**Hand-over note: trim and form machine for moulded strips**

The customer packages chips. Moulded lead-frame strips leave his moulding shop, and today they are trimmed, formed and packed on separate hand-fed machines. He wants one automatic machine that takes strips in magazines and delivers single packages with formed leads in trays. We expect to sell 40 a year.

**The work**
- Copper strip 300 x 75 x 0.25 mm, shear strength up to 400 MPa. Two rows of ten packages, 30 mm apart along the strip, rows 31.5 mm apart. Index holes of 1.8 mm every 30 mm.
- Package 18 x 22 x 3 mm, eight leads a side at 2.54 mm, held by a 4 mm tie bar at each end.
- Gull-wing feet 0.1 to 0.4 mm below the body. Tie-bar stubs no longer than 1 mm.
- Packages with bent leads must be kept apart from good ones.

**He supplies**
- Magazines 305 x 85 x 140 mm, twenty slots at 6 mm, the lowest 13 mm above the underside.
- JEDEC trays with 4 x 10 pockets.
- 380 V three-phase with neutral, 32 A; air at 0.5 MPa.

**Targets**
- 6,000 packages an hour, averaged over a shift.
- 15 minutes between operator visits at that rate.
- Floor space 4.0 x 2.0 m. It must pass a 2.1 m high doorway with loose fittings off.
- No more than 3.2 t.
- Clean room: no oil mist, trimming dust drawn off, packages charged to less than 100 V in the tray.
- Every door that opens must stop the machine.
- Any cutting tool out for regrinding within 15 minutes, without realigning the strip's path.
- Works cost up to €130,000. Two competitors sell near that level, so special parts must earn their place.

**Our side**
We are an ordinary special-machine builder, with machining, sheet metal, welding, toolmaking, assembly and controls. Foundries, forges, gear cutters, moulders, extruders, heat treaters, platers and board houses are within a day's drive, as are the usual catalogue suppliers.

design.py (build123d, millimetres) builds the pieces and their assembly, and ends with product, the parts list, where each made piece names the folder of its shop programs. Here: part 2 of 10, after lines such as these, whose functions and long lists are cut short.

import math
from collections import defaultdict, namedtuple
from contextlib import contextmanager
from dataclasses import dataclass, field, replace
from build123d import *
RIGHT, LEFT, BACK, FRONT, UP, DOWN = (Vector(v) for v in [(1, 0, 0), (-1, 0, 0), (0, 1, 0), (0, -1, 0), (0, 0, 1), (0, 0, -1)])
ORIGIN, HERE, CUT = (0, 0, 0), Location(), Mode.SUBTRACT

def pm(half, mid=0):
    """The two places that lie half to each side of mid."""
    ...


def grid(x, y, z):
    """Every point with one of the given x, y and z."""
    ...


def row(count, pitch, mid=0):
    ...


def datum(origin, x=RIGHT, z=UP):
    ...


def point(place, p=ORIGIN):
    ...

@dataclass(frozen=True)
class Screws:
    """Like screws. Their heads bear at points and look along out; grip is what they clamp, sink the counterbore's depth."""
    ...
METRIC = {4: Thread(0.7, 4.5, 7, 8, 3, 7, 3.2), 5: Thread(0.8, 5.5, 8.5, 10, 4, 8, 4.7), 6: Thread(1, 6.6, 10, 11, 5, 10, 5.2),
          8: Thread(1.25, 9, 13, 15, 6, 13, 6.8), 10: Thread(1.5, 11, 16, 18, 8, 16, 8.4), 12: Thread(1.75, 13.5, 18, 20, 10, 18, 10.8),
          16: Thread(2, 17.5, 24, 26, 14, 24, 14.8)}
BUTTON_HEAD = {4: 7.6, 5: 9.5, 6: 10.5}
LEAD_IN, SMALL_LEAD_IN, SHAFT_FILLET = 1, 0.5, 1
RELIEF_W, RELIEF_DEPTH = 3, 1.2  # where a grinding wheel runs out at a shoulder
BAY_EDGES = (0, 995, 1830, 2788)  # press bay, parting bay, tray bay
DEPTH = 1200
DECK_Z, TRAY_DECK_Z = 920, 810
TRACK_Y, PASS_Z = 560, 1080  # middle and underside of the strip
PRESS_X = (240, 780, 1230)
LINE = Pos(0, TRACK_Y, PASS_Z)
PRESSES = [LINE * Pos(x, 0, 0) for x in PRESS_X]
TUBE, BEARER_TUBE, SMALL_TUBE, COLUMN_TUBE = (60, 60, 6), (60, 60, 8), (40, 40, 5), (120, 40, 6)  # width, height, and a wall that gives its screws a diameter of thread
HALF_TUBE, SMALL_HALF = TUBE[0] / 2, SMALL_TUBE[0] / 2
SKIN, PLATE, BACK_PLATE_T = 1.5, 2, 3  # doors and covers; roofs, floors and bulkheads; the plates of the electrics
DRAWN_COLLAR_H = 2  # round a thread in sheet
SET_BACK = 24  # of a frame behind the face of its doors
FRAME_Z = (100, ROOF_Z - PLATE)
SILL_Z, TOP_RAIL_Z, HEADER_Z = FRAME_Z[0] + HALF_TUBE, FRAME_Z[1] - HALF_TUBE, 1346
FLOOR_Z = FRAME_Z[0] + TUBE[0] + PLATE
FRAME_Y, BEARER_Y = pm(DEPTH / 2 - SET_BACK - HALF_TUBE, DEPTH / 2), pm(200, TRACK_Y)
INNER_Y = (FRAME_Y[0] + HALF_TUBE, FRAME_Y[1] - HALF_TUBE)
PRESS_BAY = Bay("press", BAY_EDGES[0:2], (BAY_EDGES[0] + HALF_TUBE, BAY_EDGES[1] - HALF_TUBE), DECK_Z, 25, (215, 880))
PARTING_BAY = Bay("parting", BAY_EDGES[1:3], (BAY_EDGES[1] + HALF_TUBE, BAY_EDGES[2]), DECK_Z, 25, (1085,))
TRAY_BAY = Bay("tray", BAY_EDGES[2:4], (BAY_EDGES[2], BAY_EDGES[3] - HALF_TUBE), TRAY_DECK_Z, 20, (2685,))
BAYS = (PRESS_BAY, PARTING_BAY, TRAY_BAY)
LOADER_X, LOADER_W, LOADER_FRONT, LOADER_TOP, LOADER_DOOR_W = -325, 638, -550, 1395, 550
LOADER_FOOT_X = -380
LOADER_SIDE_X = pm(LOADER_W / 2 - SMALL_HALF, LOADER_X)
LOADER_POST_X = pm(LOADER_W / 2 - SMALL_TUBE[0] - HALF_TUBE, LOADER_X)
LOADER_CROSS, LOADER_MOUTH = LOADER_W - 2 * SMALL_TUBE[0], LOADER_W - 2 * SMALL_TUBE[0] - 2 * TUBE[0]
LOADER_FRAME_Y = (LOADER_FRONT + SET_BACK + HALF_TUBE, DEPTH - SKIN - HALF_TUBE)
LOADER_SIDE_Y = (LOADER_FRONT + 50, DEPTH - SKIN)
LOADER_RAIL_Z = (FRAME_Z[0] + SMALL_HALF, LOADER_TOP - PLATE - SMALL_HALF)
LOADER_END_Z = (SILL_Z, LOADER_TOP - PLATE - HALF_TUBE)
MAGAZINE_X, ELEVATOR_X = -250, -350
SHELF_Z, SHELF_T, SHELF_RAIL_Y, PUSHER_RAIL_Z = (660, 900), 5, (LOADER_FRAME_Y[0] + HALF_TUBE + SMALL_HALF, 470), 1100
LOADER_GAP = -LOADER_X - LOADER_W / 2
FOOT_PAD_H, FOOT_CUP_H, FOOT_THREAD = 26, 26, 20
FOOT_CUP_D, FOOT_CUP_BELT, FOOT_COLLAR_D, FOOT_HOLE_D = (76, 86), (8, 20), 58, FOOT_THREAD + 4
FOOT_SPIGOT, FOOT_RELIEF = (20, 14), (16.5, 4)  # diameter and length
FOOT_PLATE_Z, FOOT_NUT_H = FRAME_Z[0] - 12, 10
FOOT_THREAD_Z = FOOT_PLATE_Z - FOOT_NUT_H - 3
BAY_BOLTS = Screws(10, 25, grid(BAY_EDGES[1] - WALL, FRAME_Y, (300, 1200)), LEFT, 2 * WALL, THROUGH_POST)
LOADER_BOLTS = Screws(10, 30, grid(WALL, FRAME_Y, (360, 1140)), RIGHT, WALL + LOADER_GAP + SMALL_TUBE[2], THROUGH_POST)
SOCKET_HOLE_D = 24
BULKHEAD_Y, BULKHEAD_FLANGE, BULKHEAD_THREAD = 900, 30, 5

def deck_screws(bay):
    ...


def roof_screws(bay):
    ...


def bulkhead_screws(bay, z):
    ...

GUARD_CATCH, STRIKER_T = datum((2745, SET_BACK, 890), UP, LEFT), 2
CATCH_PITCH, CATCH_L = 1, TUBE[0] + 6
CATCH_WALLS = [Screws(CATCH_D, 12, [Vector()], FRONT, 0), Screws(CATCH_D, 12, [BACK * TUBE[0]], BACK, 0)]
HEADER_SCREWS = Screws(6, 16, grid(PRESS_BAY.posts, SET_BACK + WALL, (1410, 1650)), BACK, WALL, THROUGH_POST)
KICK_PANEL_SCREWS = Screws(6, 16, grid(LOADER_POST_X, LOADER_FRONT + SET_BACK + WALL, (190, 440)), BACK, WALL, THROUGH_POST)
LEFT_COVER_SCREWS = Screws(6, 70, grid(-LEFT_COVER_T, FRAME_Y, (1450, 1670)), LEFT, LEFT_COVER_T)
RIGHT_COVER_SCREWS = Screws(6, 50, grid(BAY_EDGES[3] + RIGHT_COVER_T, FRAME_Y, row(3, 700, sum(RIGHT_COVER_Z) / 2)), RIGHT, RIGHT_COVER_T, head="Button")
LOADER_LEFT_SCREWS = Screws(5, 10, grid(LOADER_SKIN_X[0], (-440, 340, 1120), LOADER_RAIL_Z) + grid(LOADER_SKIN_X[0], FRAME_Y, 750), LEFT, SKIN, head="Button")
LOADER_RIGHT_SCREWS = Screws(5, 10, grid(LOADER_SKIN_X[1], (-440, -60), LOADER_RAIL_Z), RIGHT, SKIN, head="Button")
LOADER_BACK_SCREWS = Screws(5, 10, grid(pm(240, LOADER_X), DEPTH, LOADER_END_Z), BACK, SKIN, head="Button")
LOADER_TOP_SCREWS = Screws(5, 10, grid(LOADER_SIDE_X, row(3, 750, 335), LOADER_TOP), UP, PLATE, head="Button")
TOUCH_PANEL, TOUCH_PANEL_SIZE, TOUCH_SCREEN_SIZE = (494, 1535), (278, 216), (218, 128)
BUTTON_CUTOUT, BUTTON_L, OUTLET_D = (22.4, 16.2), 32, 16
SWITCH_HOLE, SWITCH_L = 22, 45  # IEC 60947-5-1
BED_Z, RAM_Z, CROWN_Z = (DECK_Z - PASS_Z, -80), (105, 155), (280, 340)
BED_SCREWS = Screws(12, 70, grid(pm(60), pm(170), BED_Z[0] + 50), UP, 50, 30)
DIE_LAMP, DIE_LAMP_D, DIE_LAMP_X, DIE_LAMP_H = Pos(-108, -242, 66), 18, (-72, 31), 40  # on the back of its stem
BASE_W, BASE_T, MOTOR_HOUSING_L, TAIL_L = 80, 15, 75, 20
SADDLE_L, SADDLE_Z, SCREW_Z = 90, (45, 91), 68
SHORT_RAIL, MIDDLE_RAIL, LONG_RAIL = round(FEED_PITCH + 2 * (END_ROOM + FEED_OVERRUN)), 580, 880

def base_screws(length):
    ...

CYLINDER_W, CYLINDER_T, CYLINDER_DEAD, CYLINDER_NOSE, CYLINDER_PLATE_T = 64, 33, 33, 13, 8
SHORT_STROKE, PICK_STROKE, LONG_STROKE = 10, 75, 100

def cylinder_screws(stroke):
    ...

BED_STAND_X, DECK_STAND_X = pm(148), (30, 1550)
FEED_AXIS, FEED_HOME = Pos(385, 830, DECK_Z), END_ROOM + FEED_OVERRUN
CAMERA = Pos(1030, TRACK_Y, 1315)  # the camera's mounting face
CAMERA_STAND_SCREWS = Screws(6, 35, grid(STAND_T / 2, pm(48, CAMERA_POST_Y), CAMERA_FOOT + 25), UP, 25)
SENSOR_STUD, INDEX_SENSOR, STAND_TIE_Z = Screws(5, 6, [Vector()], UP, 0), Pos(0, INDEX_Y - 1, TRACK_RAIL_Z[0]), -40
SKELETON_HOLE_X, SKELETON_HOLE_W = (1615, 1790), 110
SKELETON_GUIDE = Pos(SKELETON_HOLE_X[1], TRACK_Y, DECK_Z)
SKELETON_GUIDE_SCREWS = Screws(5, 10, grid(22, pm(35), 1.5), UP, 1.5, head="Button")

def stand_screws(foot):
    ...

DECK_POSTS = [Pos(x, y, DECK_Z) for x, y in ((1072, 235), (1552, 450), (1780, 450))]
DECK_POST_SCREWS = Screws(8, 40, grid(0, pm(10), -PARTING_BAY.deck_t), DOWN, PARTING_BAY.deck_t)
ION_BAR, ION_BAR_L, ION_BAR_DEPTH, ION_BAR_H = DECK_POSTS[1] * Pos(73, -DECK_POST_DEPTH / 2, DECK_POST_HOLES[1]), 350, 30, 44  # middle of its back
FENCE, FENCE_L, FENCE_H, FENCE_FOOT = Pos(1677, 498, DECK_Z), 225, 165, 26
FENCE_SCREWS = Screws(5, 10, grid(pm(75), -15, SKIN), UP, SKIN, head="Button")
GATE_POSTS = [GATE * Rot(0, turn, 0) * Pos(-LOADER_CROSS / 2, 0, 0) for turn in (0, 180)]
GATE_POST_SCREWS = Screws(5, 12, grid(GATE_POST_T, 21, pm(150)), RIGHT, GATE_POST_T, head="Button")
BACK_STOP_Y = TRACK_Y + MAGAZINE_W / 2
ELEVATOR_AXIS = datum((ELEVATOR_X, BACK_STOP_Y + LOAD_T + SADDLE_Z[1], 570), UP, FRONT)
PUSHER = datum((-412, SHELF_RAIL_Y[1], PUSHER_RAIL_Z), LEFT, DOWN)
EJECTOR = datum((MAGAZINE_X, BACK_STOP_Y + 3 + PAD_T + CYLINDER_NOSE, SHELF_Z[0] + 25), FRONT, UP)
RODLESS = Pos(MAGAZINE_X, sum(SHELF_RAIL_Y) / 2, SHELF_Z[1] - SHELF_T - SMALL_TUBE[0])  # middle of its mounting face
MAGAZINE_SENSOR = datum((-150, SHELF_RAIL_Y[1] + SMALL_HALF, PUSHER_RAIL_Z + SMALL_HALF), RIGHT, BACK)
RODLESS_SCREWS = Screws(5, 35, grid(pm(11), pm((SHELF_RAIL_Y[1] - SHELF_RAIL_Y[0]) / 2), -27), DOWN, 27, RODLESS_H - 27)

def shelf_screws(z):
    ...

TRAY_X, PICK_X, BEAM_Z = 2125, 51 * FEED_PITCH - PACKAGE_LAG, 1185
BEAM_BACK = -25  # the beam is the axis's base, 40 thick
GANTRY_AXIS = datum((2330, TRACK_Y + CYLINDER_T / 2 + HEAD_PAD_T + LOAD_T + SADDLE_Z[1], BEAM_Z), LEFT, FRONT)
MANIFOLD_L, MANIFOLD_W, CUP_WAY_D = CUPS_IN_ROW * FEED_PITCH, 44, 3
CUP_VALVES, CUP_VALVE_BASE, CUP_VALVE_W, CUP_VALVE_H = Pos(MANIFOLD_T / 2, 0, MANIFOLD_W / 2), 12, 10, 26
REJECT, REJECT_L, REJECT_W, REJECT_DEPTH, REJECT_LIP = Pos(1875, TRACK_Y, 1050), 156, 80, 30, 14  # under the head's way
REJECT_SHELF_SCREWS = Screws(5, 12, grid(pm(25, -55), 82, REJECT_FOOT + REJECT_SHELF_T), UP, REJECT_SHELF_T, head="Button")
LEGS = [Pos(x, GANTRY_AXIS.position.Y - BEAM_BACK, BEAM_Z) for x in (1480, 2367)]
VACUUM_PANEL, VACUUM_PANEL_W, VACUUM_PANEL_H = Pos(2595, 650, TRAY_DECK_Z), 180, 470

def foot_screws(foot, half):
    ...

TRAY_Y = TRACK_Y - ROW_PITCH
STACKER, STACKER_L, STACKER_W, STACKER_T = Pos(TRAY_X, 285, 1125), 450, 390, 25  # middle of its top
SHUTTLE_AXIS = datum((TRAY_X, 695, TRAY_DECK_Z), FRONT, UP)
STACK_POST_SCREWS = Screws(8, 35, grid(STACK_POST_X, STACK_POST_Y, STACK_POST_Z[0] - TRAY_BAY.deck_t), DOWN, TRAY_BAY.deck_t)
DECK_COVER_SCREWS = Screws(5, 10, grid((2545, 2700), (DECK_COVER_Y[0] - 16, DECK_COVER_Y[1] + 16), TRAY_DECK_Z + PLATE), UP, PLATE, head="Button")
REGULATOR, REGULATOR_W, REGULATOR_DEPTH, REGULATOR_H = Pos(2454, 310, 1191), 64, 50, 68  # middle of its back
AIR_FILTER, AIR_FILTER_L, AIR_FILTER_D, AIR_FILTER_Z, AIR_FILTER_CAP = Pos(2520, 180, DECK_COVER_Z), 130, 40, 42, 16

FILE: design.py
# Scrap, air and electrics
CHUTE_D, CHUTE_WALL, CHUTE_FLANGE_T, BIN_SIZE = 127, 2, 4, (200, 300, 320)
BIN_RIM_Z, LID_SIZE, LID_T, LID_SEAL_T, LID_SQUEEZE = FLOOR_Z + BIN_SIZE[2], (220, 320), 3, 10, 3
CHUTE_L = DECK_Z - PRESS_BAY.deck_t - BIN_RIM_Z - 2
CHUTE_SCREWS = Screws(6, 16, [Vector(v, v, -CHUTE_FLANGE_T) for v in pm(58)], DOWN, CHUTE_FLANGE_T)
STUB_D, STUB_WALL, STUB_X, STUB_Z, STUB_TURN = 25, 1.5, (58, 103), -150, Rot(0, 0, -45)
EXTRACTOR_INLETS = grid(-200, row(len(PRESS_X), 44, -95), 330)
AIR_INLET = datum((880, 915, FLOOR_Z), RIGHT, FRONT)
VALVES, VALVE_PITCH = 10, 16
EXTRACTOR, COMPUTER = Pos(2110, 520, FLOOR_Z), Pos(2540, 680, FLOOR_Z)
EXTRACTOR_SCREWS = Screws(5, 10, grid(pm(185), pm(150), 3), UP, 3, head="Button")
COMPUTER_SCREWS = Screws(5, 10, grid(pm(100), pm(130), 3), UP, 3, head="Button")
AIR_UNIT, VALVE_BANK = (Pos(PARTING_BAY.mid + x, BULKHEAD_Y + PLATE, 1075) for x in (-170, 90))
AIR_SCREWS = Screws(5, 10, grid(pm(65), -PLATE, 0), FRONT, PLATE, head="Button")
BACK_PLATE_Y = BEARER_Y[1] + HALF_TUBE + BACK_PLATE_T  # the face that carries the electrics, behind the rear doors
DIN_RAIL_L, DIN_RAIL_Z, DRIVE_Z, DRIVE_H = 620, (235, 725), 475, 150
DUCT_W, DUCT_H, DUCT_X, DUCT_Z, DUCT_SLOT_PITCH, DUCT_HOLE_D = 40, 60, pm(335), (335, 615, 835), 25, 6.5
DIN_SCREWS = Screws(5, 10, grid(pm(DIN_RAIL_L / 2 - 10), 1, 0), BACK, 1, head="Button")
DUCT_SCREWS = Screws(5, 10, grid(DUCT_X, 2, (400, 770)), BACK, 2, head="Button")
DRIVE_SCREWS = Screws(5, 10, grid(0, 4, pm(DRIVE_H / 2 + 9)), BACK, 4, head="Button")
PRESS_DRIVE_X, AXIS_DRIVE_X, FILTER_X = row(3, 125, -25), row(4, 100, 75), -275
PRESS_DRIVE_SIZE, AXIS_DRIVE_SIZE = (90, 180), (48, 150)  # width, depth
TERMINAL_WAYS, TERMINAL_PITCH, TERMINAL_H, TERMINAL_DEPTH = 94, 6.5, 56, 48
MAIN_LEVEL, CONTROL_LEVEL = 26, 46  # of a device's terminals over the plate
ISOLATOR, ISOLATOR_SIZE, ISOLATOR_HOLE = Pos(130, DEPTH - SET_BACK, 640), (76, 64, 80), 70
ISOLATOR_SCREWS = Screws(4, 8, grid(pm(30), PLATE, 30), BACK, PLATE, head="Button")
MAINS_GLAND, GLAND_D, MAINS_CABLE_D = Pos(110, 915, FLOOR_Z), 25, 14.8
EARTH_STUDS = [Pos(330, 890, FLOOR_Z), Pos(1130, 890, FLOOR_Z), Pos(-150, 860, FRAME_Z[0])]  # press, unloader and loader frame


def back_plate_screws(bay):
    """Into the bearer under the deck, and through the floor into the lower one."""
    x = pm(bay.width / 2 - 60, bay.mid)
    return [Screws(6, 12, grid(x, BACK_PLATE_Y, bay.rail_z), BACK, BACK_PLATE_T, head="Button"),
            Screws(6, 12, grid(x, BEARER_Y[1], FLOOR_Z + BACK_PLATE_T), UP, BACK_PLATE_T + PLATE, head="Button")]


# Cable ways. Trays and tie rails run along their x, and stand on z = 0
CABLE_TRAY_W, CABLE_TRAY_H, TRAY_TIE_PITCH, TIE_SLOT, TIE_BRIDGE = 160, 20, 120, (8, 3), 16
TIE_HOLE_D, TIE_HOLES = 7, pm(6)  # for a tie through solid metal
MOTOR_LANE, ENCODER_LANE, CONTROL_LANE, SUPPLY_LANE = LANES = row(4, 36)
TIE_RAIL_L, TIE_STRIP_L, TIE_LUG_L = 750, 250, 30
TIE_RAIL_H, TIE_RAIL_FOOT, RAIL_TIE_PITCH, RAIL_SLOT_Z, RAIL_LANE_Z = 35, 20, 50, 18, 27
TIE_RAIL_SCREWS = Screws(5, 10, grid(pm(275), 13, SKIN), UP, SKIN, head="Button")
CABLE_TRAY_Y, FLOOR_TRAY_Z, WALL_TRAY_Z, RISER_Z = INNER_Y[1] - CABLE_TRAY_W / 2, 180, 1260, (312, 1092)
DECK_NOTCH = 70  # where a riser passes
Way = namedtuple("Way", "place length")
FLOOR_TRAYS = {"Loader floor tray": Way(Pos(LOADER_X, FRAME_Y[1] - SMALL_HALF - CABLE_TRAY_W / 2, FLOOR_TRAY_Z), LOADER_W - 20),
               "Press floor tray": Way(Pos(PRESS_BAY.mid, CABLE_TRAY_Y, FLOOR_TRAY_Z), BAY_EDGES[1] - 20),
               "Parting floor tray": Way(Pos(sum(PARTING_BAY.edges) / 2 - 1, CABLE_TRAY_Y, FLOOR_TRAY_Z), 830),
               "Unloader floor tray": Way(Pos(sum(TRAY_BAY.edges) / 2 + 2.5, CABLE_TRAY_Y, FLOOR_TRAY_Z), 950)}
WALL_TRAYS = {f"{bay.name.capitalize()} wall tray": Way(datum((bay.mid, BULKHEAD_Y + BULKHEAD_FLANGE, WALL_TRAY_Z), LEFT, BACK), bay.width - 12) for bay in BAYS}
RISERS = [Way(datum((bay.posts[1] - HALF_TUBE, CABLE_TRAY_Y, sum(RISER_Z) / 2), UP, LEFT), RISER_Z[1] - RISER_Z[0]) for bay in BAYS[:2]]
ROOF_RAIL_X, CROSS_WAY_Y = (510, 1590, 2310), 505
ROOF_RAILS = [datum((x, CROSS_WAY_Y, FRAME_Z[1]), BACK, DOWN) for x in ROOF_RAIL_X]
HEADER_TIE_RAIL = datum((TOUCH_PANEL[0], 70, TOP_RAIL_Z - HALF_TUBE), RIGHT, DOWN)
STEP_RAIL = datum((BAY_EDGES[2] + HALF_TUBE, CROSS_WAY_Y, PARTING_BAY.rail_z - 10), BACK, RIGHT)
DECK_RAIL = datum((2446, CROSS_WAY_Y, TRAY_DECK_Z), FRONT, UP)
LOADER_TOP_RAIL = datum((LOADER_SIDE_X[1] - SMALL_HALF, 40, LOADER_RAIL_Z[1] + 10), BACK, LEFT)
LOADER_POST_RAIL = datum((LOADER_SIDE_X[1] + 10, SHELF_RAIL_Y[1] - SMALL_HALF, 900), UP, FRONT)
ELEVATOR_RAIL = datum((ELEVATOR_X - 53, ELEVATOR_AXIS.position.Y + COLUMN_TUBE[1], 855), UP, BACK)
GUN_HOSE_RAIL = datum((PRESS_BAY.posts[1] - 10, CROSS_WAY_Y, PRESS_BAY.rail_z - HALF_TUBE), BACK, DOWN)
SUCTION_LUGS = [datum((x, BEARER_Y[0] - HALF_TUBE, PRESS_BAY.rail_z - 22), RIGHT, FRONT) for x in (660, 1380)]
LOADER_LUG = datum((-75, ELEVATOR_AXIS.position.Y + SMALL_HALF, LOADER_RAIL_Z[1] - SMALL_HALF), BACK, DOWN)
POST_LUG = datum((BAY_EDGES[2] - HALF_TUBE, 75, 1500), DOWN, LEFT)
HEADER_STRIP = datum((PRESS_BAY.mid, INNER_Y[0], HEADER_Z + 80), UP, BACK)
DOOR_LUG = datum((1705, SKIN, 1500), UP, BACK)

# Holes for cables; those in the bulkheads by x and z
GROMMET_HOLE, SMALL_GROMMET_HOLE, HIGH_PORT_Z, WALL_TIE_Z, PAIR = 66, 25, 1690, 1490, pm(14)
MOTOR_PORT_X = (152, 692, 1437)
FEED_PORT, ROCK_PORT, SHUTTLE_PORT, DECK_PORT, GANTRY_PORT, PANEL_PORT = (238, 988), (481, 1090), (2310, 878), (2450, 866), (2477, 1020), (2665, 1110)
PORTS = [FEED_PORT, ROCK_PORT, SHUTTLE_PORT, DECK_PORT, GANTRY_PORT, PANEL_PORT, *((x, HIGH_PORT_Z) for x in MOTOR_PORT_X + ROOF_RAIL_X)]
WALL_TIE_X = [x + dx for x in MOTOR_PORT_X for dx in PAIR] + list(ROOF_RAIL_X)
MONITOR_PORT = Pos(-185, 1090, LOADER_TOP)
FLOOR_PORTS = [Pos(sum(bay.edges) / 2 + 30, 220, FLOOR_Z) for bay in BAYS]
FLOOR_WAY_Y = 717  # behind the bins


def wall_tie(x):
    return datum((x, BULKHEAD_Y + PLATE, WALL_TIE_Z), UP, BACK)


def floor_ties(bay):
    """Where the door switches' leads are tied: from the floor's port to the rear, and along the bay."""
    x = FLOOR_PORTS[BAYS.index(bay)].position.X
    return [datum((x, y, FLOOR_Z), BACK) for y in (330, 630)], [Pos(x, FLOOR_WAY_Y, FLOOR_Z) for x in row(4, 220, bay.mid)]


# Energy chains: x runs from the screwed end toward the bend, z from that run to the other
Chain = namedtuple("Chain", "place screwed other")  # the straight lengths of its two runs
CHAIN_W, CHAIN_H, CHAIN_R, CHAIN_PITCH, CHAIN_WALL, CHAIN_SLIT = 38, 20, 48, 25, 2, 12
CHAIN_SPAN, CHAIN_COMB = 2 * CHAIN_R + CHAIN_H, Pos(-34, 0, 6)
CHAIN_SCREWS = Screws(4, 8, grid(-12, pm(13), CHAIN_WALL), UP, CHAIN_WALL, head="Button")
GANTRY_CHAIN = Chain(Pos(1960, GANTRY_AXIS.position.Y - (BEAM_BACK + BASE_T) / 2, BEAM_Z + BASE_W / 2), 375, 150)
SHUTTLE_CHAIN = Chain(datum((TRAY_X + 95, 465, TRAY_DECK_Z), BACK), 225, 100)
ELEVATOR_CHAIN = Chain(datum(point(ELEVATOR_RAIL, (240, -CHAIN_SPAN, RAIL_LANE_Z)), DOWN, RIGHT), 225, 125)
GANTRY_DRIVER_SCREWS = Screws(5, 10, grid(pm(15, TRAY_X), GANTRY_AXIS.position.Y - SADDLE_Z[1] + PLATE, 1280), BACK, PLATE, head="Button")
SHUTTLE_DRIVER_SCREWS = Screws(5, 10, grid(TRAY_X + BASE_W / 2 + PLATE, pm(16, TRAY_Y), 946), RIGHT, PLATE, head="Button")
ELEVATOR_ARM_T = 4
ELEVATOR_DRIVER_SCREWS = Screws(5, 12, grid(pm(20, ELEVATOR_X), BACK_STOP_Y - ELEVATOR_ARM_T, 1186), FRONT, ELEVATOR_ARM_T, head="Button")


def driver_ties(chain):
    """Where the lines are tied that leave a chain's moving end."""
    end = chain.screwed - chain.other
    return [chain.place * datum((x, 0, CHAIN_SPAN), RIGHT, DOWN) for x in (end - 10, end - chain.other + 15)]


GANTRY_ARM_TIE = Pos(driver_ties(GANTRY_CHAIN)[1].position + Vector(0, -66, PLATE))

# Sensor boards, about their middle
BOARD_L, BOARD_W, BOARD_T, BOARD_R, BOARD_STANDOFF, BOARD_HOLE_D, SUPPORT_HOLE_D = 160, 100, 1.6, 3, 10, 4, 4.8
BOARD_HOLES = grid(pm(BOARD_L / 2 - 6), pm(BOARD_W / 2 - 20), 0)
BOARDS = [datum((x, BULKHEAD_Y + PLATE + BOARD_STANDOFF, 1460), LEFT, BACK) for x in (320, 2110)]
Connector = namedtuple("Connector", "at nets stands")  # its middle, the net of each pin, and the top of its plug
INPUTS, COMMANDS, OUTPUTS = ([f"{name}{k + 1}" for k in range(count)] for name, count in (("IN", 18), ("CMD", 8), ("OUT", 8)))
CONNECTORS = {"J1": Connector((-56, -40), ["+24V_IO", "GND"], 12), "J2": Connector((-20, -14), [*INPUTS, *COMMANDS, "GND"], 42),
              **{f"J{k + 3}": Connector((x, 40), ["+24V", INPUTS[2 * k], "GND", INPUTS[2 * k + 1]], 12) for k, x in enumerate(row(8, 16.5))},
              **{f"J{k + 11}": Connector((x, -40), ["+24V", "GND", INPUTS[16 + k], *OUTPUTS[4 * k:4 * k + 4]], 12) for k, x in enumerate((30, 56))}}

# Sockets and terminals of the bought units, each in its unit's coordinates
Socket = namedtuple("Socket", "by at out row pitch", defaults=(RIGHT, 0))
Plug = namedtuple("Plug", "mouth depth stands")  # a mouth is a diameter, or a width and a height
PLUGS = {"M23": Plug(22, 12, 64), "M17": Plug(16, 10, 52), "M12 power": Plug(12, 9, 46), "M12": Plug(12, 9, 40), "M8": Plug(8, 7, 30),
         "RJ45": Plug((12, 9), 13, 22), "HDMI": Plug((14, 5), 9, 30), "C13": Plug((24, 16), 17, 44),
         "D-sub 15": Plug((26, 9), 6, 34), "D-sub 25": Plug((40, 9), 6, 34), "D-sub 37": Plug((56, 9), 6, 34),
         "pluggable 5.08 6": Plug((32, 9), 8, 10), "pluggable 5.08": Plug((22, 9), 8, 10), "pluggable 3.81": Plug((17, 8), 6, 10),
         "ferrule": Plug(0, 0, 5), "solder": Plug(0, 0, 3), "ring": Plug(0, 0, 11), "lead": Plug(0, 0, 0), "fitting": Plug(0, 0, 0)}


def plug_of(socket):
    return next(plug for name, plug in PLUGS.items() if socket.by.startswith(name))


def clamp_row(high, out, pitch, level=MAIN_LEVEL, x=0):
    """Screw terminals in the top or bottom of a device."""
    return Socket("ferrule", Vector(x, level, out.Z * high / 2), out, RIGHT, pitch)


def drive_sockets(depth):
    top, bottom = DRIVE_H / 2, -DRIVE_H / 2
    return {"mains": Socket("pluggable 5.08 4", (0, MAIN_LEVEL, top), UP), "enable": Socket("pluggable 3.81 4", (0, CONTROL_LEVEL, top), UP),
            "motor": Socket("pluggable 5.08 6", (0, depth - 60, bottom), DOWN), "encoder": Socket("D-sub 15", (0, depth - 20, bottom), DOWN),
            "bus in": Socket("RJ45", (0, depth, 10), BACK), "bus out": Socket("RJ45", (0, depth, -25), BACK)}


def servo_sockets(length):
    tail = -MOTOR_HOUSING_L - length
    return {"motor": Socket("M12 power 6", (tail + 50, 44, SCREW_Z), BACK), "encoder": Socket("M12 8", (tail + 16, 44, SCREW_Z), BACK)}


def reed_lead(stroke):
    return Socket("lead", (-CYLINDER_DEAD - stroke, 0, CYLINDER_T - 5), LEFT, BACK)


def cylinder_ports(stroke):
    return Socket("fitting", (-CYLINDER_DEAD - stroke, 0, 12), LEFT, BACK, 20)


RODLESS_PORTS, SENSOR_LEAD = Socket("fitting", (18, 370, -30), RIGHT, BACK, 14), Socket("lead", (8, 0, 8), RIGHT, UP)
VALVE_PORTS = [Socket("fitting", (x, 18, -35), DOWN, BACK, 14) for x in row(VALVES, VALVE_PITCH)]
VALVE_SUPPLY, BULKHEAD_PORT = Socket("fitting", (-88, 18, 0), LEFT, UP), Socket("fitting", (0, 19, 0), BACK)
SERVICE_PORTS = {"inlet": Socket("fitting", (-80, 34, 0), LEFT, UP), "valves": Socket("fitting", (80, 18, 0), RIGHT, UP),
                 "gun": Socket("fitting", (20, 34, -25), DOWN), "ejector": Socket("fitting", (60, 34, -25), DOWN)}
PANEL_UNIT_PORT, VACUUM_PORT = (Socket("fitting", (60, y, -12), RIGHT, UP) for y in (-31, -12))
CUP_VALVE_PORT, CUP_VALVE_LEAD = Socket("fitting", (-3, MANIFOLD_L / 2, CUP_VALVE_BASE / 2), BACK), Socket("lead", (0, MANIFOLD_L / 2, 34), BACK)
REGULATOR_PORTS = {"inlet": Socket("fitting", ORIGIN, BACK), "outlet": Socket("fitting", (0, -REGULATOR_DEPTH / 2, -REGULATOR_H / 2), DOWN)}
AIR_FILTER_PORTS = {name: Socket("fitting", out * AIR_FILTER_L / 2 + UP * AIR_FILTER_Z, out, UP) for name, out in (("inlet", LEFT), ("outlet", RIGHT))}
DIE_LAMP_LEAD, ION_BAR_LEAD = Socket("lead", (0, 4, DIE_LAMP_H), UP), Socket("lead", (155, -10, -ION_BAR_H / 2), DOWN)
SERVO_L, BRAKE_SERVO_L = 105, 140
PRESS_MOTOR_SOCKETS = {"motor": Socket("M23 6", (-88, -120, -40), BACK), "encoder": Socket("M17 8", (-88, -180, -4), BACK)}
ROCK_SOCKET, LIFT_SOCKET = Socket("M12 4", (30, 30, 10), BACK), Socket("M12 4", (0, BASE_W / 2, 195), BACK)
CAMERA_SOCKETS = {"supply": Socket("M8 4", (-14.5, -8, 24), UP), "picture": Socket("RJ45", (-14.5, 7, 24), UP)}
COMPUTER_SOCKETS = {"mains": Socket("C13", (55, 170, 80), BACK), "monitor": Socket("HDMI", (10, 170, 80), BACK),
                    "camera": Socket("RJ45", (-25, 170, 80), BACK), "network": Socket("RJ45", (-55, 170, 80), BACK)}
MONITOR_SOCKETS = {"mains": Socket("C13", (100, 42, 170), BACK), "picture": Socket("HDMI", (140, 42, 170), BACK)}
TOUCH_SOCKETS = {"supply": Socket("pluggable 5.08 2", (-40, 45, 40), BACK), "network": Socket("RJ45", (50, 45, 40), BACK)}
EXTRACTOR_SOCKET, FAN_LEAD = Socket("M12 power 4", (0, 170, 80), BACK), Socket("lead", (0, 20, 0), DOWN)
LAMP_SOCKET, CATCH_SOCKET = Socket("M12 5", ORIGIN, DOWN), Socket("M8 4", (0, CATCH_L, 0), BACK)
PANEL_UNIT_SOCKET, RODLESS_LEAD = Socket("M8 6", (60, -20, 12), RIGHT, UP), Socket("lead", (18, 400, -30), RIGHT, UP)
DUMP_VALVE_SOCKET, PRESSURE_SOCKET = Socket("M8 4", (40, 48, 60), BACK), Socket("M8 4", (0, 62, 0), BACK)
VALVE_SOCKET = Socket("D-sub 15", (0, 76, 0), BACK)
BUTTON_LUGS, SWITCH_CLAMPS = Socket("solder", (0, BUTTON_L, 0), BACK, RIGHT, 4), Socket("ferrule", (0, SWITCH_L, 0), BACK, RIGHT, 4)
ISOLATOR_CLAMPS = {"line": Socket("ferrule", (0, -45, -ISOLATOR_SIZE[2] / 2), DOWN, RIGHT, 13), "load": Socket("ferrule", (0, -ISOLATOR_SIZE[1], 20), FRONT, RIGHT, 13)}
Device = namedtuple("Device", "width high depth poles pitch")
BREAKER = {poles: Device(18 * poles, 85, 75, poles, 18) for poles in (2, 3, 4)}
CONTACTOR, STARTER, SAFETY_RELAY = Device(45, 85, 100, 3, 12), Device(45, 90, 95, 3, 12), Device(68, 90, 115, 10, 5)
POWER_SUPPLY, FUSE_BLOCK, CONTROLLER = Device(70, 100, 125, 3, 9), Device(45, 90, 100, 5, 7), Device(280, 90, 85, 8, 5)
PLC_SOCKETS = {**{name: Socket("RJ45", (x, CONTROLLER.depth, 0), BACK) for name, x in zip(("bus", "computer", "panel"), row(3, 26, -96))},
               **{name: Socket(f"D-sub {pins}", (x, CONTROLLER.depth, 0), BACK, UP)
                  for (name, pins), x in zip({"board 1": 37, "header": 25, "valves": 15, "door": 25, "board 2": 37}.items(), row(5, 36, 48))}}


# ---------------------------------------------------------------- features

SKETCH_PLANE = {"x": Plane.YZ, "y": Plane.XZ, "z": Plane.XY}
ALONG = {"x": RIGHT, "y": BACK, "z": UP}


def limits(size):
    return tuple(sorted(size)) if isinstance(size, tuple) else pm(size / 2)


def pull(sketch, axis, size, mode, at):
    start, end = limits(size)
    faces = [Pos(ALONG[axis] * start + Vector(p)) * f for p in at for f in sketch.faces()]
    extrude(faces, end - start, dir=ALONG[axis], mode=mode)


def block(x, y, z, mode=Mode.ADD, r=0, axis="z", at=(ORIGIN,)):
    """A rectangle with corners of radius r, extruded along axis at each point. A size is (from, to), or a length about 0."""
    sizes = {"x": x, "y": y, "z": z}
    (u0, u1), (v0, v1) = (limits(s) for name, s in sizes.items() if name != axis)
    with BuildSketch(SKETCH_PLANE[axis]) as outline:
        with Locations(((u0 + u1) / 2, (v0 + v1) / 2)):
            if r:
                RectangleRounded(u1 - u0, v1 - v0, r)
            else:
                Rectangle(u1 - u0, v1 - v0)
    pull(outline.sketch, axis, sizes[axis], mode, at)


def prism(axis, corners, size, mode=Mode.ADD, at=(ORIGIN,)):
    """An outline in the other two axes, extruded along axis. A corner's third number is its radius."""
    with BuildSketch(SKETCH_PLANE[axis]) as outline:
        Polygon(*[c[:2] for c in corners], align=None)
        for u, v, r in (c for c in corners if len(c) == 3):
            fillet(outline.vertices().sort_by_distance((u, v))[0], r)
    pull(outline.sketch, axis, size, mode, at)


def rod(d, starts, way, length, mode=Mode.ADD):
    """A round boss from each start along way."""
    starts = starts if isinstance(starts, list) else [starts]
    with Locations(*[Plane(p, z_dir=way) for p in starts]):
        Cylinder(d / 2, length, align=(Align.CENTER, Align.CENTER, Align.MIN), mode=mode)


def bore(d, starts, way, depth):
    rod(d, starts, way, depth, CUT)


def seating(d, mouths, way, depth, lead_in=LEAD_IN):
    """A bore for a fit, with a lead-in of 45 degrees at its mouth."""
    mouths = mouths if isinstance(mouths, list) else [mouths]
    bore(d, mouths, way, depth)
    with Locations(*[Plane(p, z_dir=way) for p in mouths]):
        Cone(d / 2 + lead_in, d / 2 - lead_in, 2 * lead_in, align=(Align.CENTER, Align.CENTER, Align.MIN), mode=CUT)


def turned(profile, axis="z", mode=Mode.ADD):
    """A profile of (diameter, place along the axis), revolved. A corner's third number is its radius."""
    radial = BACK if axis == "x" else RIGHT
    with BuildSketch(Plane(ORIGIN, radial, radial.cross(ALONG[axis]))) as half:
        Polygon(*[(d / 2, s) for d, s, *_ in profile], align=None)
        for d, s, r in (c for c in profile if len(c) == 3):
            fillet(half.vertices().sort_by_distance((d / 2, s))[0], r)
    revolve(half.sketch, Axis(ORIGIN, ALONG[axis]), mode=mode)


def relief(d, shoulder, side):
    """The corners of a rounded undercut, from a seat of diameter d to the shoulder that faces side."""
    start, root = shoulder + side * RELIEF_W, d - 2 * RELIEF_DEPTH
    return [(d, start), (root, start, SHAFT_FILLET), (root, shoulder, SHAFT_FILLET)]


def ring(inner, outer, size, axis="z"):
    start, end = limits(size)
    turned([(inner, start), (outer, start), (outer, end), (inner, end)], axis)


def folded(axis, corners, t, size):
    """Sheet bent to an inside radius of t. The corners give one face; the metal lies to the left of their way."""
    path = [Vector(*c) for c in corners]
    normals = [UP.cross((b - a).normalized()) for a, b in zip(path, path[1:])]
    face, back = [], []
    for p, a, b in zip(path, normals[:1] + normals, normals + normals[-1:]):
        q, turn = p + (a + b) * (t / (1 + a.dot(b))), round(a.cross(b).Z, 6)
        face.append((p.X, p.Y, 2 * t if turn > 0 else t) if turn else (p.X, p.Y))
        back.append((q.X, q.Y, t if turn > 0 else 2 * t) if turn else (q.X, q.Y))
    prism(axis, face + back[::-1], size)


def pan(w, h, depth, t):
    """A panel with its outer face on y = 0 and four flanges toward +y, relieved at the corners."""
    folded("z", [(-w / 2, depth), (-w / 2, 0), (w / 2, 0), (w / 2, depth)], t, h - 4 * t)
    folded("x", [(depth, h / 2), (0, h / 2), (0, -h / 2), (depth, -h / 2)], t, w - 4 * t)


def clear(*patterns):
    """Clearance holes, with their counterbores or countersinks."""
    for s in patterns:
        bore(METRIC[s.d].clear, s.points, -s.out, s.grip)
        if s.sink:
            bore(METRIC[s.d].counterbore, s.points, s.out, s.sink)
        if s.head == "Flat":
            with Locations(*[Plane(p, z_dir=-s.out) for p in s.points]):
                Cone(1.12 * s.d, s.d / 2, 0.62 * s.d, align=(Align.CENTER, Align.CENTER, Align.MIN), mode=CUT)


def tap(*patterns, through=0):
    """Tapped holes: through a wall, or blind, with the thread two pitches and the core hole four past the screw's tip."""
    for s in patterns:
        mouths, pitch = [p - s.out * s.grip for p in s.points], METRIC[s.d].pitch
        bore(s.d, mouths, -s.out, through or s.length - s.grip + 2 * pitch)
        if not through:
            bore(s.d - pitch, mouths, -s.out, s.length - s.grip + 4 * pitch)


def tapped_collars(t, *patterns):
    """Threads in sheet of thickness t, each in a collar that is drawn away from the screw's head."""
    for s in patterns:
        rod(s.d + t, [p - s.out * (s.grip + t) for p in s.points], -s.out, DRAWN_COLLAR_H)
    tap(*patterns, through=t + DRAWN_COLLAR_H)


def round_roots(r, *floors):
    """Rounds the inside corners round the floors at these heights."""
    fillet([e for z in floors for e in edges().filter_by(Plane.XY).filter_by_position(Axis.Z, *pm(0.01, z)) if e.is_interior], r)


def tie_slots(seats):
    """Two slots through a sheet at each seat, for a cable tie."""
    with Locations(*[seat * Pos(0, y, 0) for seat in seats for y in pm(TIE_BRIDGE / 2)]):
        Box(*TIE_SLOT, PLATE, align=(Align.CENTER, Align.CENTER, Align.MAX), mode=CUT)


def socket_mouths(*sockets):
    """Each is a recess with the insert that carries its contacts."""
    for s in sockets:
        mouth, depth, _ = plug_of(s)
        for gap, mode in ((0, CUT), (2, Mode.ADD)):
            with Locations(datum(Vector(s.at) - s.out * (depth + gap) / 2, s.row, s.out)):
                if isinstance(mouth, tuple):
                    Box(mouth[0] - 2 * gap, mouth[1] - 2 * gap, depth - gap, mode=mode)
                else:
                    Cylinder(mouth / 2 - gap, depth - gap, mode=mode)


def wire_entries(poles, *clamps):
    for s in clamps:
        bore(min(0.7 * s.pitch, 7), [Vector(s.at) + s.row * v for v in row(poles, s.pitch)], -s.out, 6)


def air_ports(*sockets):
    for s in sockets:
        bore(5, [Vector(s.at) + s.row * v for v in set(pm(s.pitch / 2))], -s.out, 6)


def thread(d, pitch, start, end, male=False):
    return {"male": male, "d": d, "pitch": pitch, "from": tuple(start), "to": tuple(end)}


def threads(s, depth):
    """The tapped holes that a bought unit has for the screws s."""
    return [thread(s.d, METRIC[s.d].pitch, p - s.out * s.grip, p - s.out * (s.grip + depth)) for p in s.points]


# ---------------------------------------------------------------- parts list

PIECES = {}
SHEET_STEEL, MILD_STEEL, C45, ALLOY_STEEL = "steel DC01", "mild steel S235", "steel C45", "alloy steel 42CrMo4"
DIE_STEEL, PUNCH_STEEL, STAINLESS, ALUMINIUM = "tool steel D2", "high-speed steel M2", "stainless steel 304", "aluminium 6061-T6"
WHITE, FRAME_GREY, BAND_GREY, LIGHT_GREY, DARK = "#e6e9ec paint", "#55585d paint", "#868a93 paint", "#9a9ca1 paint", "#2e3033 paint"
BRIGHT, BLACKENED, ANODISED, BLACK_PLASTIC, GREY_PLASTIC = "steel", "blackened steel", "aluminium", "black plastic", "#b9bcc0 plastic"


def title(make):
    return make.__name__.removeprefix("make_").replace("_", " ").capitalize()


def listed(**words):
    def enter(make):
        folder = {} if "bought" in words else {"folder": make.__name__.removeprefix("make_")}
        PIECES[title(make)] = {**folder, **words}
        return make
    return enter


def made(material, finish, **words):
    return listed(material=material, finish=finish, **words)


def bought(name, **words):
    return listed(bought=name, **words)


# ---------------------------------------------------------------- standard parts

def make_screw(head, d, length):
    shank = [(0, -length), (d - 1, -length), (d, 0.5 - length)]
    top, key = {"Cap": (d, METRIC[d].key), "Button": (0.55 * d, 0.6 * d), "Flat": (0, 0.6 * d), "Set": (0, d / 2)}[head]
    with BuildPart() as p:
        if head == "Cap":
            turned(shank + [(d, 0), (METRIC[d].head, 0), (METRIC[d].head, 0.9 * top), (0.9 * METRIC[d].head, top), (0, top)])
        elif head == "Button":
            turned(shank + [(d, 0), (BUTTON_HEAD[d], 0), (0.9 * BUTTON_HEAD[d], 0.4 * top), (0.8 * d, top), (0, top)])
        elif head == "Flat":
            turned(shank + [(d, -0.62 * d), (2.24 * d, 0), (0, 0)])
        else:
            turned(shank + [(d, 0), (0, 0)])
        with BuildSketch(Plane.XY.offset(top)):
            RegularPolygon(key / 2, 6, major_radius=False)
        extrude(amount=-0.45 * d, mode=CUT)
    return p.part


def dowel(d, length):
    with BuildPart() as p:
        rod(d, ORIGIN, UP, length)
        chamfer(p.edges().filter_by(GeomType.CIRCLE), d / 10)
    return p.part


def hex_nut(d, flats, high):
    with BuildPart() as p:
        with BuildSketch():
            RegularPolygon(flats / 2, 6, major_radius=False)
            Circle(d / 2, mode=CUT)
        extrude(amount=high)
    return p.part


def lock_nut(d, high):
    """With a nylon insert in its collar."""
    with BuildPart() as p:
        with BuildSketch():
            RegularPolygon(METRIC[d].nut_flats / 2, 6, major_radius=False)
        extrude(amount=METRIC[d].nut_high)
        rod(METRIC[d].nut_flats - 1, ORIGIN, UP, high)
        bore(d, ORIGIN, UP, high)
    return p.part


@bought("ISO7040 M10")
def make_coupling_nut():
    return lock_nut(10, 11.4)


@bought("ISO4032 M4")
def make_panel_nut():
    return hex_nut(4, METRIC[4].nut_flats, METRIC[4].nut_high)


# ---------------------------------------------------------------- frames

Member = namedtuple("Member", "axis length centres section")


def posts(xs):
    return Member("z", FRAME_Z[1] - FRAME_Z[0], grid(xs, FRAME_Y, sum(FRAME_Z) / 2), TUBE)


def rails(bay, z):
    return Member("x", bay.width, grid(bay.mid, FRAME_Y, z), TUBE)


def bearers(bay):
    return Member("x", bay.width, grid(bay.mid, FRAME_Y + BEARER_Y, bay.rail_z) + grid(bay.mid, BEARER_Y[1], SILL_Z), BEARER_TUBE)


COLUMN_Y_MID = ELEVATOR_AXIS.position.Y + SMALL_HALF
SHELF_RAIL_Z = [z - SHELF_T - SMALL_HALF for z in SHELF_Z]
LOADER_MID_Z, LOADER_POST_L = sum(LOADER_RAIL_Z) / 2, LOADER_RAIL_Z[1] - LOADER_RAIL_Z[0] - SMALL_TUBE[0]
MEMBERS = {
    "Press post": posts(PRESS_BAY.posts),
    "Parting post": posts(PARTING_BAY.posts),
    "End post": posts(TRAY_BAY.posts[1]),
    "Cross rail": Member("y", INNER_Y[1] - INNER_Y[0], grid(PRESS_BAY.posts + PARTING_BAY.posts + TRAY_BAY.posts[1:], DEPTH / 2, (SILL_Z, TOP_RAIL_Z))
                         + [c for bay in BAYS for c in grid(bay.posts, DEPTH / 2, bay.rail_z)], TUBE),
    **{f"{bay.name.capitalize()} sill": rails(bay, SILL_Z) for bay in BAYS},
    **{f"{bay.name.capitalize()} bearer": bearers(bay) for bay in BAYS},
    **{f"{bay.name.capitalize()} top rail": rails(bay, TOP_RAIL_Z) for bay in BAYS},
    "Header rail": Member("x", PRESS_BAY.width, grid(PRESS_BAY.mid, FRAME_Y[0], HEADER_Z - 20), TUBE),
    "Loader side rail": Member("y", LOADER_SIDE_Y[1] - LOADER_SIDE_Y[0], grid(LOADER_SIDE_X, sum(LOADER_SIDE_Y) / 2, LOADER_RAIL_Z), SMALL_TUBE),
    "Loader post": Member("z", LOADER_POST_L, grid(LOADER_SIDE_X, (*FRAME_Y, SHELF_RAIL_Y[1]), LOADER_MID_Z), SMALL_TUBE),
    "Loader door post": Member("z", LOADER_POST_L + 2 * SMALL_TUBE[0], grid(LOADER_POST_X, LOADER_FRAME_Y[0], LOADER_MID_Z), TUBE),
    "Loader front rail": Member("x", LOADER_MOUTH, grid(LOADER_X, LOADER_FRAME_Y[0], LOADER_END_Z), TUBE),
    "Loader rear rail": Member("x", LOADER_CROSS, grid(LOADER_X, LOADER_FRAME_Y[1], LOADER_END_Z), TUBE),
    "Shelf rail": Member("x", LOADER_CROSS, grid(LOADER_X, SHELF_RAIL_Y, SHELF_RAIL_Z), SMALL_TUBE),
    "Pusher rail": Member("x", LOADER_CROSS, grid(LOADER_X, SHELF_RAIL_Y[1], PUSHER_RAIL_Z + SMALL_HALF), SMALL_TUBE),
    "Column rail": Member("x", LOADER_CROSS, grid(LOADER_X, COLUMN_Y_MID, LOADER_RAIL_Z), SMALL_TUBE),
    "Elevator column": Member("z", LOADER_POST_L, grid(ELEVATOR_X, COLUMN_Y_MID, LOADER_MID_Z), COLUMN_TUBE),
}
FEET = [f for bay in BAYS for f in grid(bay.feet, FRAME_Y, 0)] + grid(LOADER_FOOT_X, LOADER_FRAME_Y, 0)


def extent(m, inset=0):
    """A member's sizes along x, y and z."""
    sizes = [m.section[0] - 2 * inset, m.section[1] - 2 * inset]
    sizes.insert("xyz".index(m.axis), m.length)
    return sizes


def nut_side(bolts):
    return replace(bolts, points=[q - bolts.out * bolts.grip for q in bolts.points], out=-bolts.out, grip=0)


def member(name, tapped=(), cleared=(), nuts=(), feet=False):
    """A sawn tube about its middle. Its copies are drilled in one jig, so each has the holes of all."""
    m = MEMBERS[name]
    wall, places = m.section[2], [Pos(c) for c in m.centres]

    def own(points, reach):
        near = {tuple(round(v, 3) for v in q) for q in points if all(abs(v) <= size / 2 + reach for v, size in zip(q, extent(m)))}
        return [Vector(q) for q in sorted(near)]

    def holes(patterns):
        local = [s.seen_from(*places) for s in patterns]
        return [replace(s, points=own(s.points, s.grip + 1)) for s in local if own(s.points, s.grip + 1)]

    with BuildPart() as p:
        block(*extent(m), r=1.5 * wall, axis=m.axis)
        block(*extent(m, wall), CUT, r=0.5 * wall, axis=m.axis)
        tap(*holes(tapped), through=wall + 1)
        clear(*holes(cleared))
        for s in holes(map(nut_side, nuts)):
            bore(METRIC[s.d].clear, s.points, -s.out, wall)
            bore(SOCKET_HOLE_D, s.points, s.out, m.section[0])
        if feet:
            bore(FOOT_HOLE_D, own([f + UP * FRAME_Z[0] - c for f in FEET for c in m.centres], 1), UP, wall)
    return p.part


def sill(bay):
    return member(f"{bay.name.capitalize()} sill", catch_necks(), feet=True)


def top_rail(bay):
    return member(f"{bay.name.capitalize()} top rail", [roof_screws(bay), *catch_necks()])


frame_steel = made(MILD_STEEL, FRAME_GREY)


@frame_steel
def make_press_post():
    return member("Press post", [LEFT_COVER_SCREWS], [BAY_BOLTS, LOADER_BOLTS, HEADER_SCREWS])


@frame_steel
def make_parting_post():
    return member("Parting post", nuts=[BAY_BOLTS])


@frame_steel
def make_end_post():
    return member("End post", [RIGHT_COVER_SCREWS, *(wall.at(GUARD_CATCH) for wall in CATCH_WALLS)])


@frame_steel
def make_cross_rail():
    return member("Cross rail")


@frame_steel
def make_press_sill():
    return sill(PRESS_BAY)


@frame_steel
def make_parting_sill():
    return sill(PARTING_BAY)


@frame_steel
def make_tray_sill():
    return sill(TRAY_BAY)


@frame_steel
def make_press_bearer():
    return member("Press bearer", [deck_screws(PRESS_BAY), *back_plate_screws(PRESS_BAY)])


@frame_steel
def make_parting_bearer():
    return member("Parting bearer", [deck_screws(PARTING_BAY), *back_plate_screws(PARTING_BAY)])


@frame_steel
def make_tray_bearer():
    return member("Tray bearer", [deck_screws(TRAY_BAY)])


@frame_steel
def make_press_top_rail():
    return top_rail(PRESS_BAY)


@frame_steel
def make_parting_top_rail():
    return top_rail(PARTING_BAY)


@frame_steel
def make_tray_top_rail():
    return top_rail(TRAY_BAY)


@frame_steel
def make_header_rail():
    return member("Header rail", catch_necks())

@frame_steel
def make_loader_side_rail():
    return member("Loader side rail", [LOADER_TOP_SCREWS, LOADER_LEFT_SCREWS, LOADER_RIGHT_SCREWS])


@frame_steel
def make_loader_post():
    return member("Loader post", [LOADER_LEFT_SCREWS, *map(GATE_POST_SCREWS.at, GATE_POSTS)], nuts=[LOADER_BOLTS])


@frame_steel
def make_loader_door_post():
    return member("Loader door post", cleared=[KICK_PANEL_SCREWS])


@frame_steel
def make_loader_front_rail():
    return member("Loader front rail", catch_necks(), feet=True)


@frame_steel
def make_loader_rear_rail():
    return member("Loader rear rail", [LOADER_BACK_SCREWS], feet=True)


@frame_steel
def make_shelf_rail():
    return member("Shelf rail", [shelf_screws(SHELF_Z[0]), RODLESS_SCREWS.at(RODLESS)])


@frame_steel
def make_pusher_rail():
    return member("Pusher rail", [cylinder_screws(LONG_STROKE).at(PUSHER), SENSOR_STUD.at(MAGAZINE_SENSOR)])


@frame_steel
def make_column_rail():
    return member("Column rail")


@frame_steel
def make_elevator_column():
    return member("Elevator column", [base_screws(MIDDLE_RAIL).at(ELEVATOR_AXIS)])


@frame_steel
def make_ejector_shelf():
    near, far = pm(SMALL_HALF - 1.5 * COLUMN_TUBE[2], EJECTOR.position.Y - COLUMN_Y_MID)
    column = ELEVATOR_X + COLUMN_TUBE[0] / 2 - MAGAZINE_X
    with BuildPart() as p:
        prism("z", [(0, 25, 4), (-135, 25, 4), (-135, -25, 4), (near, column), (far, column), (0, -25, 4)], (-10, 0))
        tap(cylinder_screws(LONG_STROKE), through=10)
    return p.part


@frame_steel
def make_coupling_pad():
    with BuildPart() as p:
        block((-LOADER_GAP, 0), 30, 60, r=3, axis="x")
        bore(METRIC[LOADER_BOLTS.d].clear, ORIGIN, LEFT, LOADER_GAP)
    return p.part


@made(MILD_STEEL, FRAME_GREY, threads=[thread(FOOT_THREAD, 2.5, (0, 0, FOOT_PLATE_Z), (0, 0, FRAME_Z[0]))])
def make_foot_plate():
    with BuildPart() as p:
        block(56, 44, (FOOT_PLATE_Z, FRAME_Z[0]), r=4)
        bore(FOOT_THREAD, (0, 0, FOOT_PLATE_Z), UP, FRAME_Z[0] - FOOT_PLATE_Z)
    return p.part


@made(C45, BLACKENED, threads=[thread(FOOT_THREAD, 2.5, (0, 0, FOOT_THREAD_Z), (0, 0, SILL_Z), True)])
def make_foot_spindle():
    """Levelled with a bar in the cross hole of its collar, and locked by its nut."""
    seat, collar, spigot = FOOT_PAD_H + FOOT_CUP_H, FOOT_THREAD_Z - FOOT_RELIEF[1], FOOT_SPIGOT[0] + 0.03
    tip = seat - FOOT_SPIGOT[1]
    with BuildPart() as p:
        turned([(0, tip), (spigot - 1, tip), (spigot, tip + 1), (spigot, seat), (FOOT_COLLAR_D - 4, seat), (FOOT_COLLAR_D, seat + 2), (FOOT_COLLAR_D, collar),
                (FOOT_RELIEF[0], collar), (FOOT_RELIEF[0], FOOT_THREAD_Z), (FOOT_THREAD, FOOT_THREAD_Z), (FOOT_THREAD, SILL_Z - 2), (FOOT_THREAD - 4, SILL_Z), (0, SILL_Z)])
        bore(8, (-30, 0, (seat + collar) / 2), RIGHT, 60)
    return p.part


@bought(f"ISO4035 M{FOOT_THREAD}")
def make_foot_nut():
    return hex_nut(FOOT_THREAD, 30, FOOT_NUT_H)


@made(MILD_STEEL, WHITE)
def make_foot_cup():
    rim, outside = FOOT_CUP_D
    with BuildPart() as p:
        turned([(0, 0), (rim, 0), *((outside, z) for z in FOOT_CUP_BELT), (rim, FOOT_CUP_H), (0, FOOT_CUP_H)])
        bore(FOOT_SPIGOT[0], (0, 0, FOOT_CUP_H), DOWN, FOOT_SPIGOT[1] + 2)
    return p.part


@bought("machine foot pad 68 x 26, 80 Shore A", finish="black rubber", material="rubber NBR", grams=105)
def make_foot_pad():
    with BuildPart() as p:
        turned([(0, 0), (50, 0), (64, 9), (68, FOOT_PAD_H), (0, FOOT_PAD_H)])
    return p.part


def deck_plate(bay, tapped):
    """In the machine's coordinates. Its four M16 holes take eye bolts."""
    block(pm(bay.width / 2 + TUBE[0] - 1, bay.mid), (INNER_Y[0] + 1, INNER_Y[1] - 1), (bay.deck - bay.deck_t, bay.deck), r=8)
    bore(16, grid(pm(bay.width / 2 - 110, bay.mid), pm(420, DEPTH / 2), bay.deck), DOWN, bay.deck_t)
    clear(deck_screws(bay))
    tap(bulkhead_screws(bay, bay.deck + PLATE), *tapped, through=bay.deck_t)


def press_deck(bay, presses, stand_x, tapped):
    chutes = [Pos(q.position.X, TRACK_Y, bay.deck - bay.deck_t) for q in presses]
    deck_plate(bay, [BED_SCREWS.at(*presses), CHUTE_SCREWS.at(*chutes), stand_screws(BED_Z[0]).at(LINE * Pos(stand_x, 0, 0)), *tapped])
    bore(CHUTE_D - 6, [q.position for q in chutes], UP, bay.deck_t)
    riser = bay.posts[1] - HALF_TUBE
    block((riser - DECK_NOTCH, riser + 100), (CABLE_TRAY_Y - CABLE_TRAY_W / 2 - 6, DEPTH), (0, bay.deck), CUT, r=12)


@made(MILD_STEEL, FRAME_GREY)
def make_press_deck():
    with BuildPart() as p:
        press_deck(PRESS_BAY, PRESSES[:2], DECK_STAND_X[0], [base_screws(SHORT_RAIL).at(FEED_AXIS)])
    return p.part


@made(MILD_STEEL, FRAME_GREY)
def make_parting_deck():
    with BuildPart() as p:
        press_deck(PARTING_BAY, PRESSES[2:], DECK_STAND_X[1],
                   [CAMERA_STAND_SCREWS.at(CAMERA), SKELETON_GUIDE_SCREWS.at(SKELETON_GUIDE), foot_screws(DECK_Z - BEAM_Z, BASE_W / 2).at(LEGS[0]),
                    FENCE_SCREWS.at(FENCE), REJECT_SHELF_SCREWS.at(REJECT)])
        clear(DECK_POST_SCREWS.at(*DECK_POSTS))
        block(SKELETON_HOLE_X, pm(SKELETON_HOLE_W / 2, TRACK_Y), (0, DECK_Z), CUT, r=12)
    return p.part


@made(MILD_STEEL, FRAME_GREY)
def make_tray_deck():
    with BuildPart() as p:
        deck_plate(TRAY_BAY, [base_screws(MIDDLE_RAIL).at(SHUTTLE_AXIS), foot_screws(TRAY_DECK_Z - BEAM_Z, BASE_W / 2).at(LEGS[1]),
                              foot_screws(0, VACUUM_PANEL_W / 2).at(VACUUM_PANEL), TIE_RAIL_SCREWS.at(DECK_RAIL), CHAIN_SCREWS.at(SHUTTLE_CHAIN.place),
                              DECK_COVER_SCREWS])
        clear(STACK_POST_SCREWS.at(STACKER))
    return p.part


def in_bay(bay, places):
    return [at for at in places if bay.posts[0] < at.position.X < bay.posts[1]]


def floor(bay, cleared=(), tapped=()):
    with BuildPart() as p:
        block(pm(bay.width / 2 - 6, bay.mid), (FRAME_Y[0] - 10, FRAME_Y[1] + 10), (FLOOR_Z - PLATE, FLOOR_Z), r=4)
        bore(SMALL_GROMMET_HOLE, in_bay(bay, FLOOR_PORTS)[0].position, DOWN, PLATE)
        for d, places in ((6, EARTH_STUDS), (GLAND_D + 0.5, [MAINS_GLAND]), (OUTLET_D + 0.2, [AIR_INLET])):
            for at in in_bay(bay, places):
                bore(d, at.position, DOWN, PLATE)
        tie_slots(sum(floor_ties(bay), []))
        clear(*cleared)
        tapped_collars(PLATE, *tapped)
    return p.part


@made(SHEET_STEEL, FRAME_GREY)
def make_press_floor():
    return floor(PRESS_BAY, back_plate_screws(PRESS_BAY))


@made(SHEET_STEEL, FRAME_GREY)
def make_parting_floor():
    return floor(PARTING_BAY, back_plate_screws(PARTING_BAY))


@made(SHEET_STEEL, FRAME_GREY)
def make_tray_floor():
    return floor(TRAY_BAY, tapped=[EXTRACTOR_SCREWS.at(EXTRACTOR), COMPUTER_SCREWS.at(COMPUTER)])


@made(SHEET_STEEL, FRAME_GREY)
def make_loader_floor():
    with BuildPart() as p:
        block(pm(LOADER_W / 2 - 14, LOADER_X), (LOADER_FRAME_Y[0] + HALF_TUBE, LOADER_FRAME_Y[1] - HALF_TUBE), (FRAME_Z[0] - PLATE, FRAME_Z[0]), r=4)
        bore(6, EARTH_STUDS[2].position, DOWN, PLATE)
    return p.part


def bulkhead_place(bay):
    return Pos(bay.mid, BULKHEAD_Y, (bay.deck + FRAME_Z[1]) / 2)
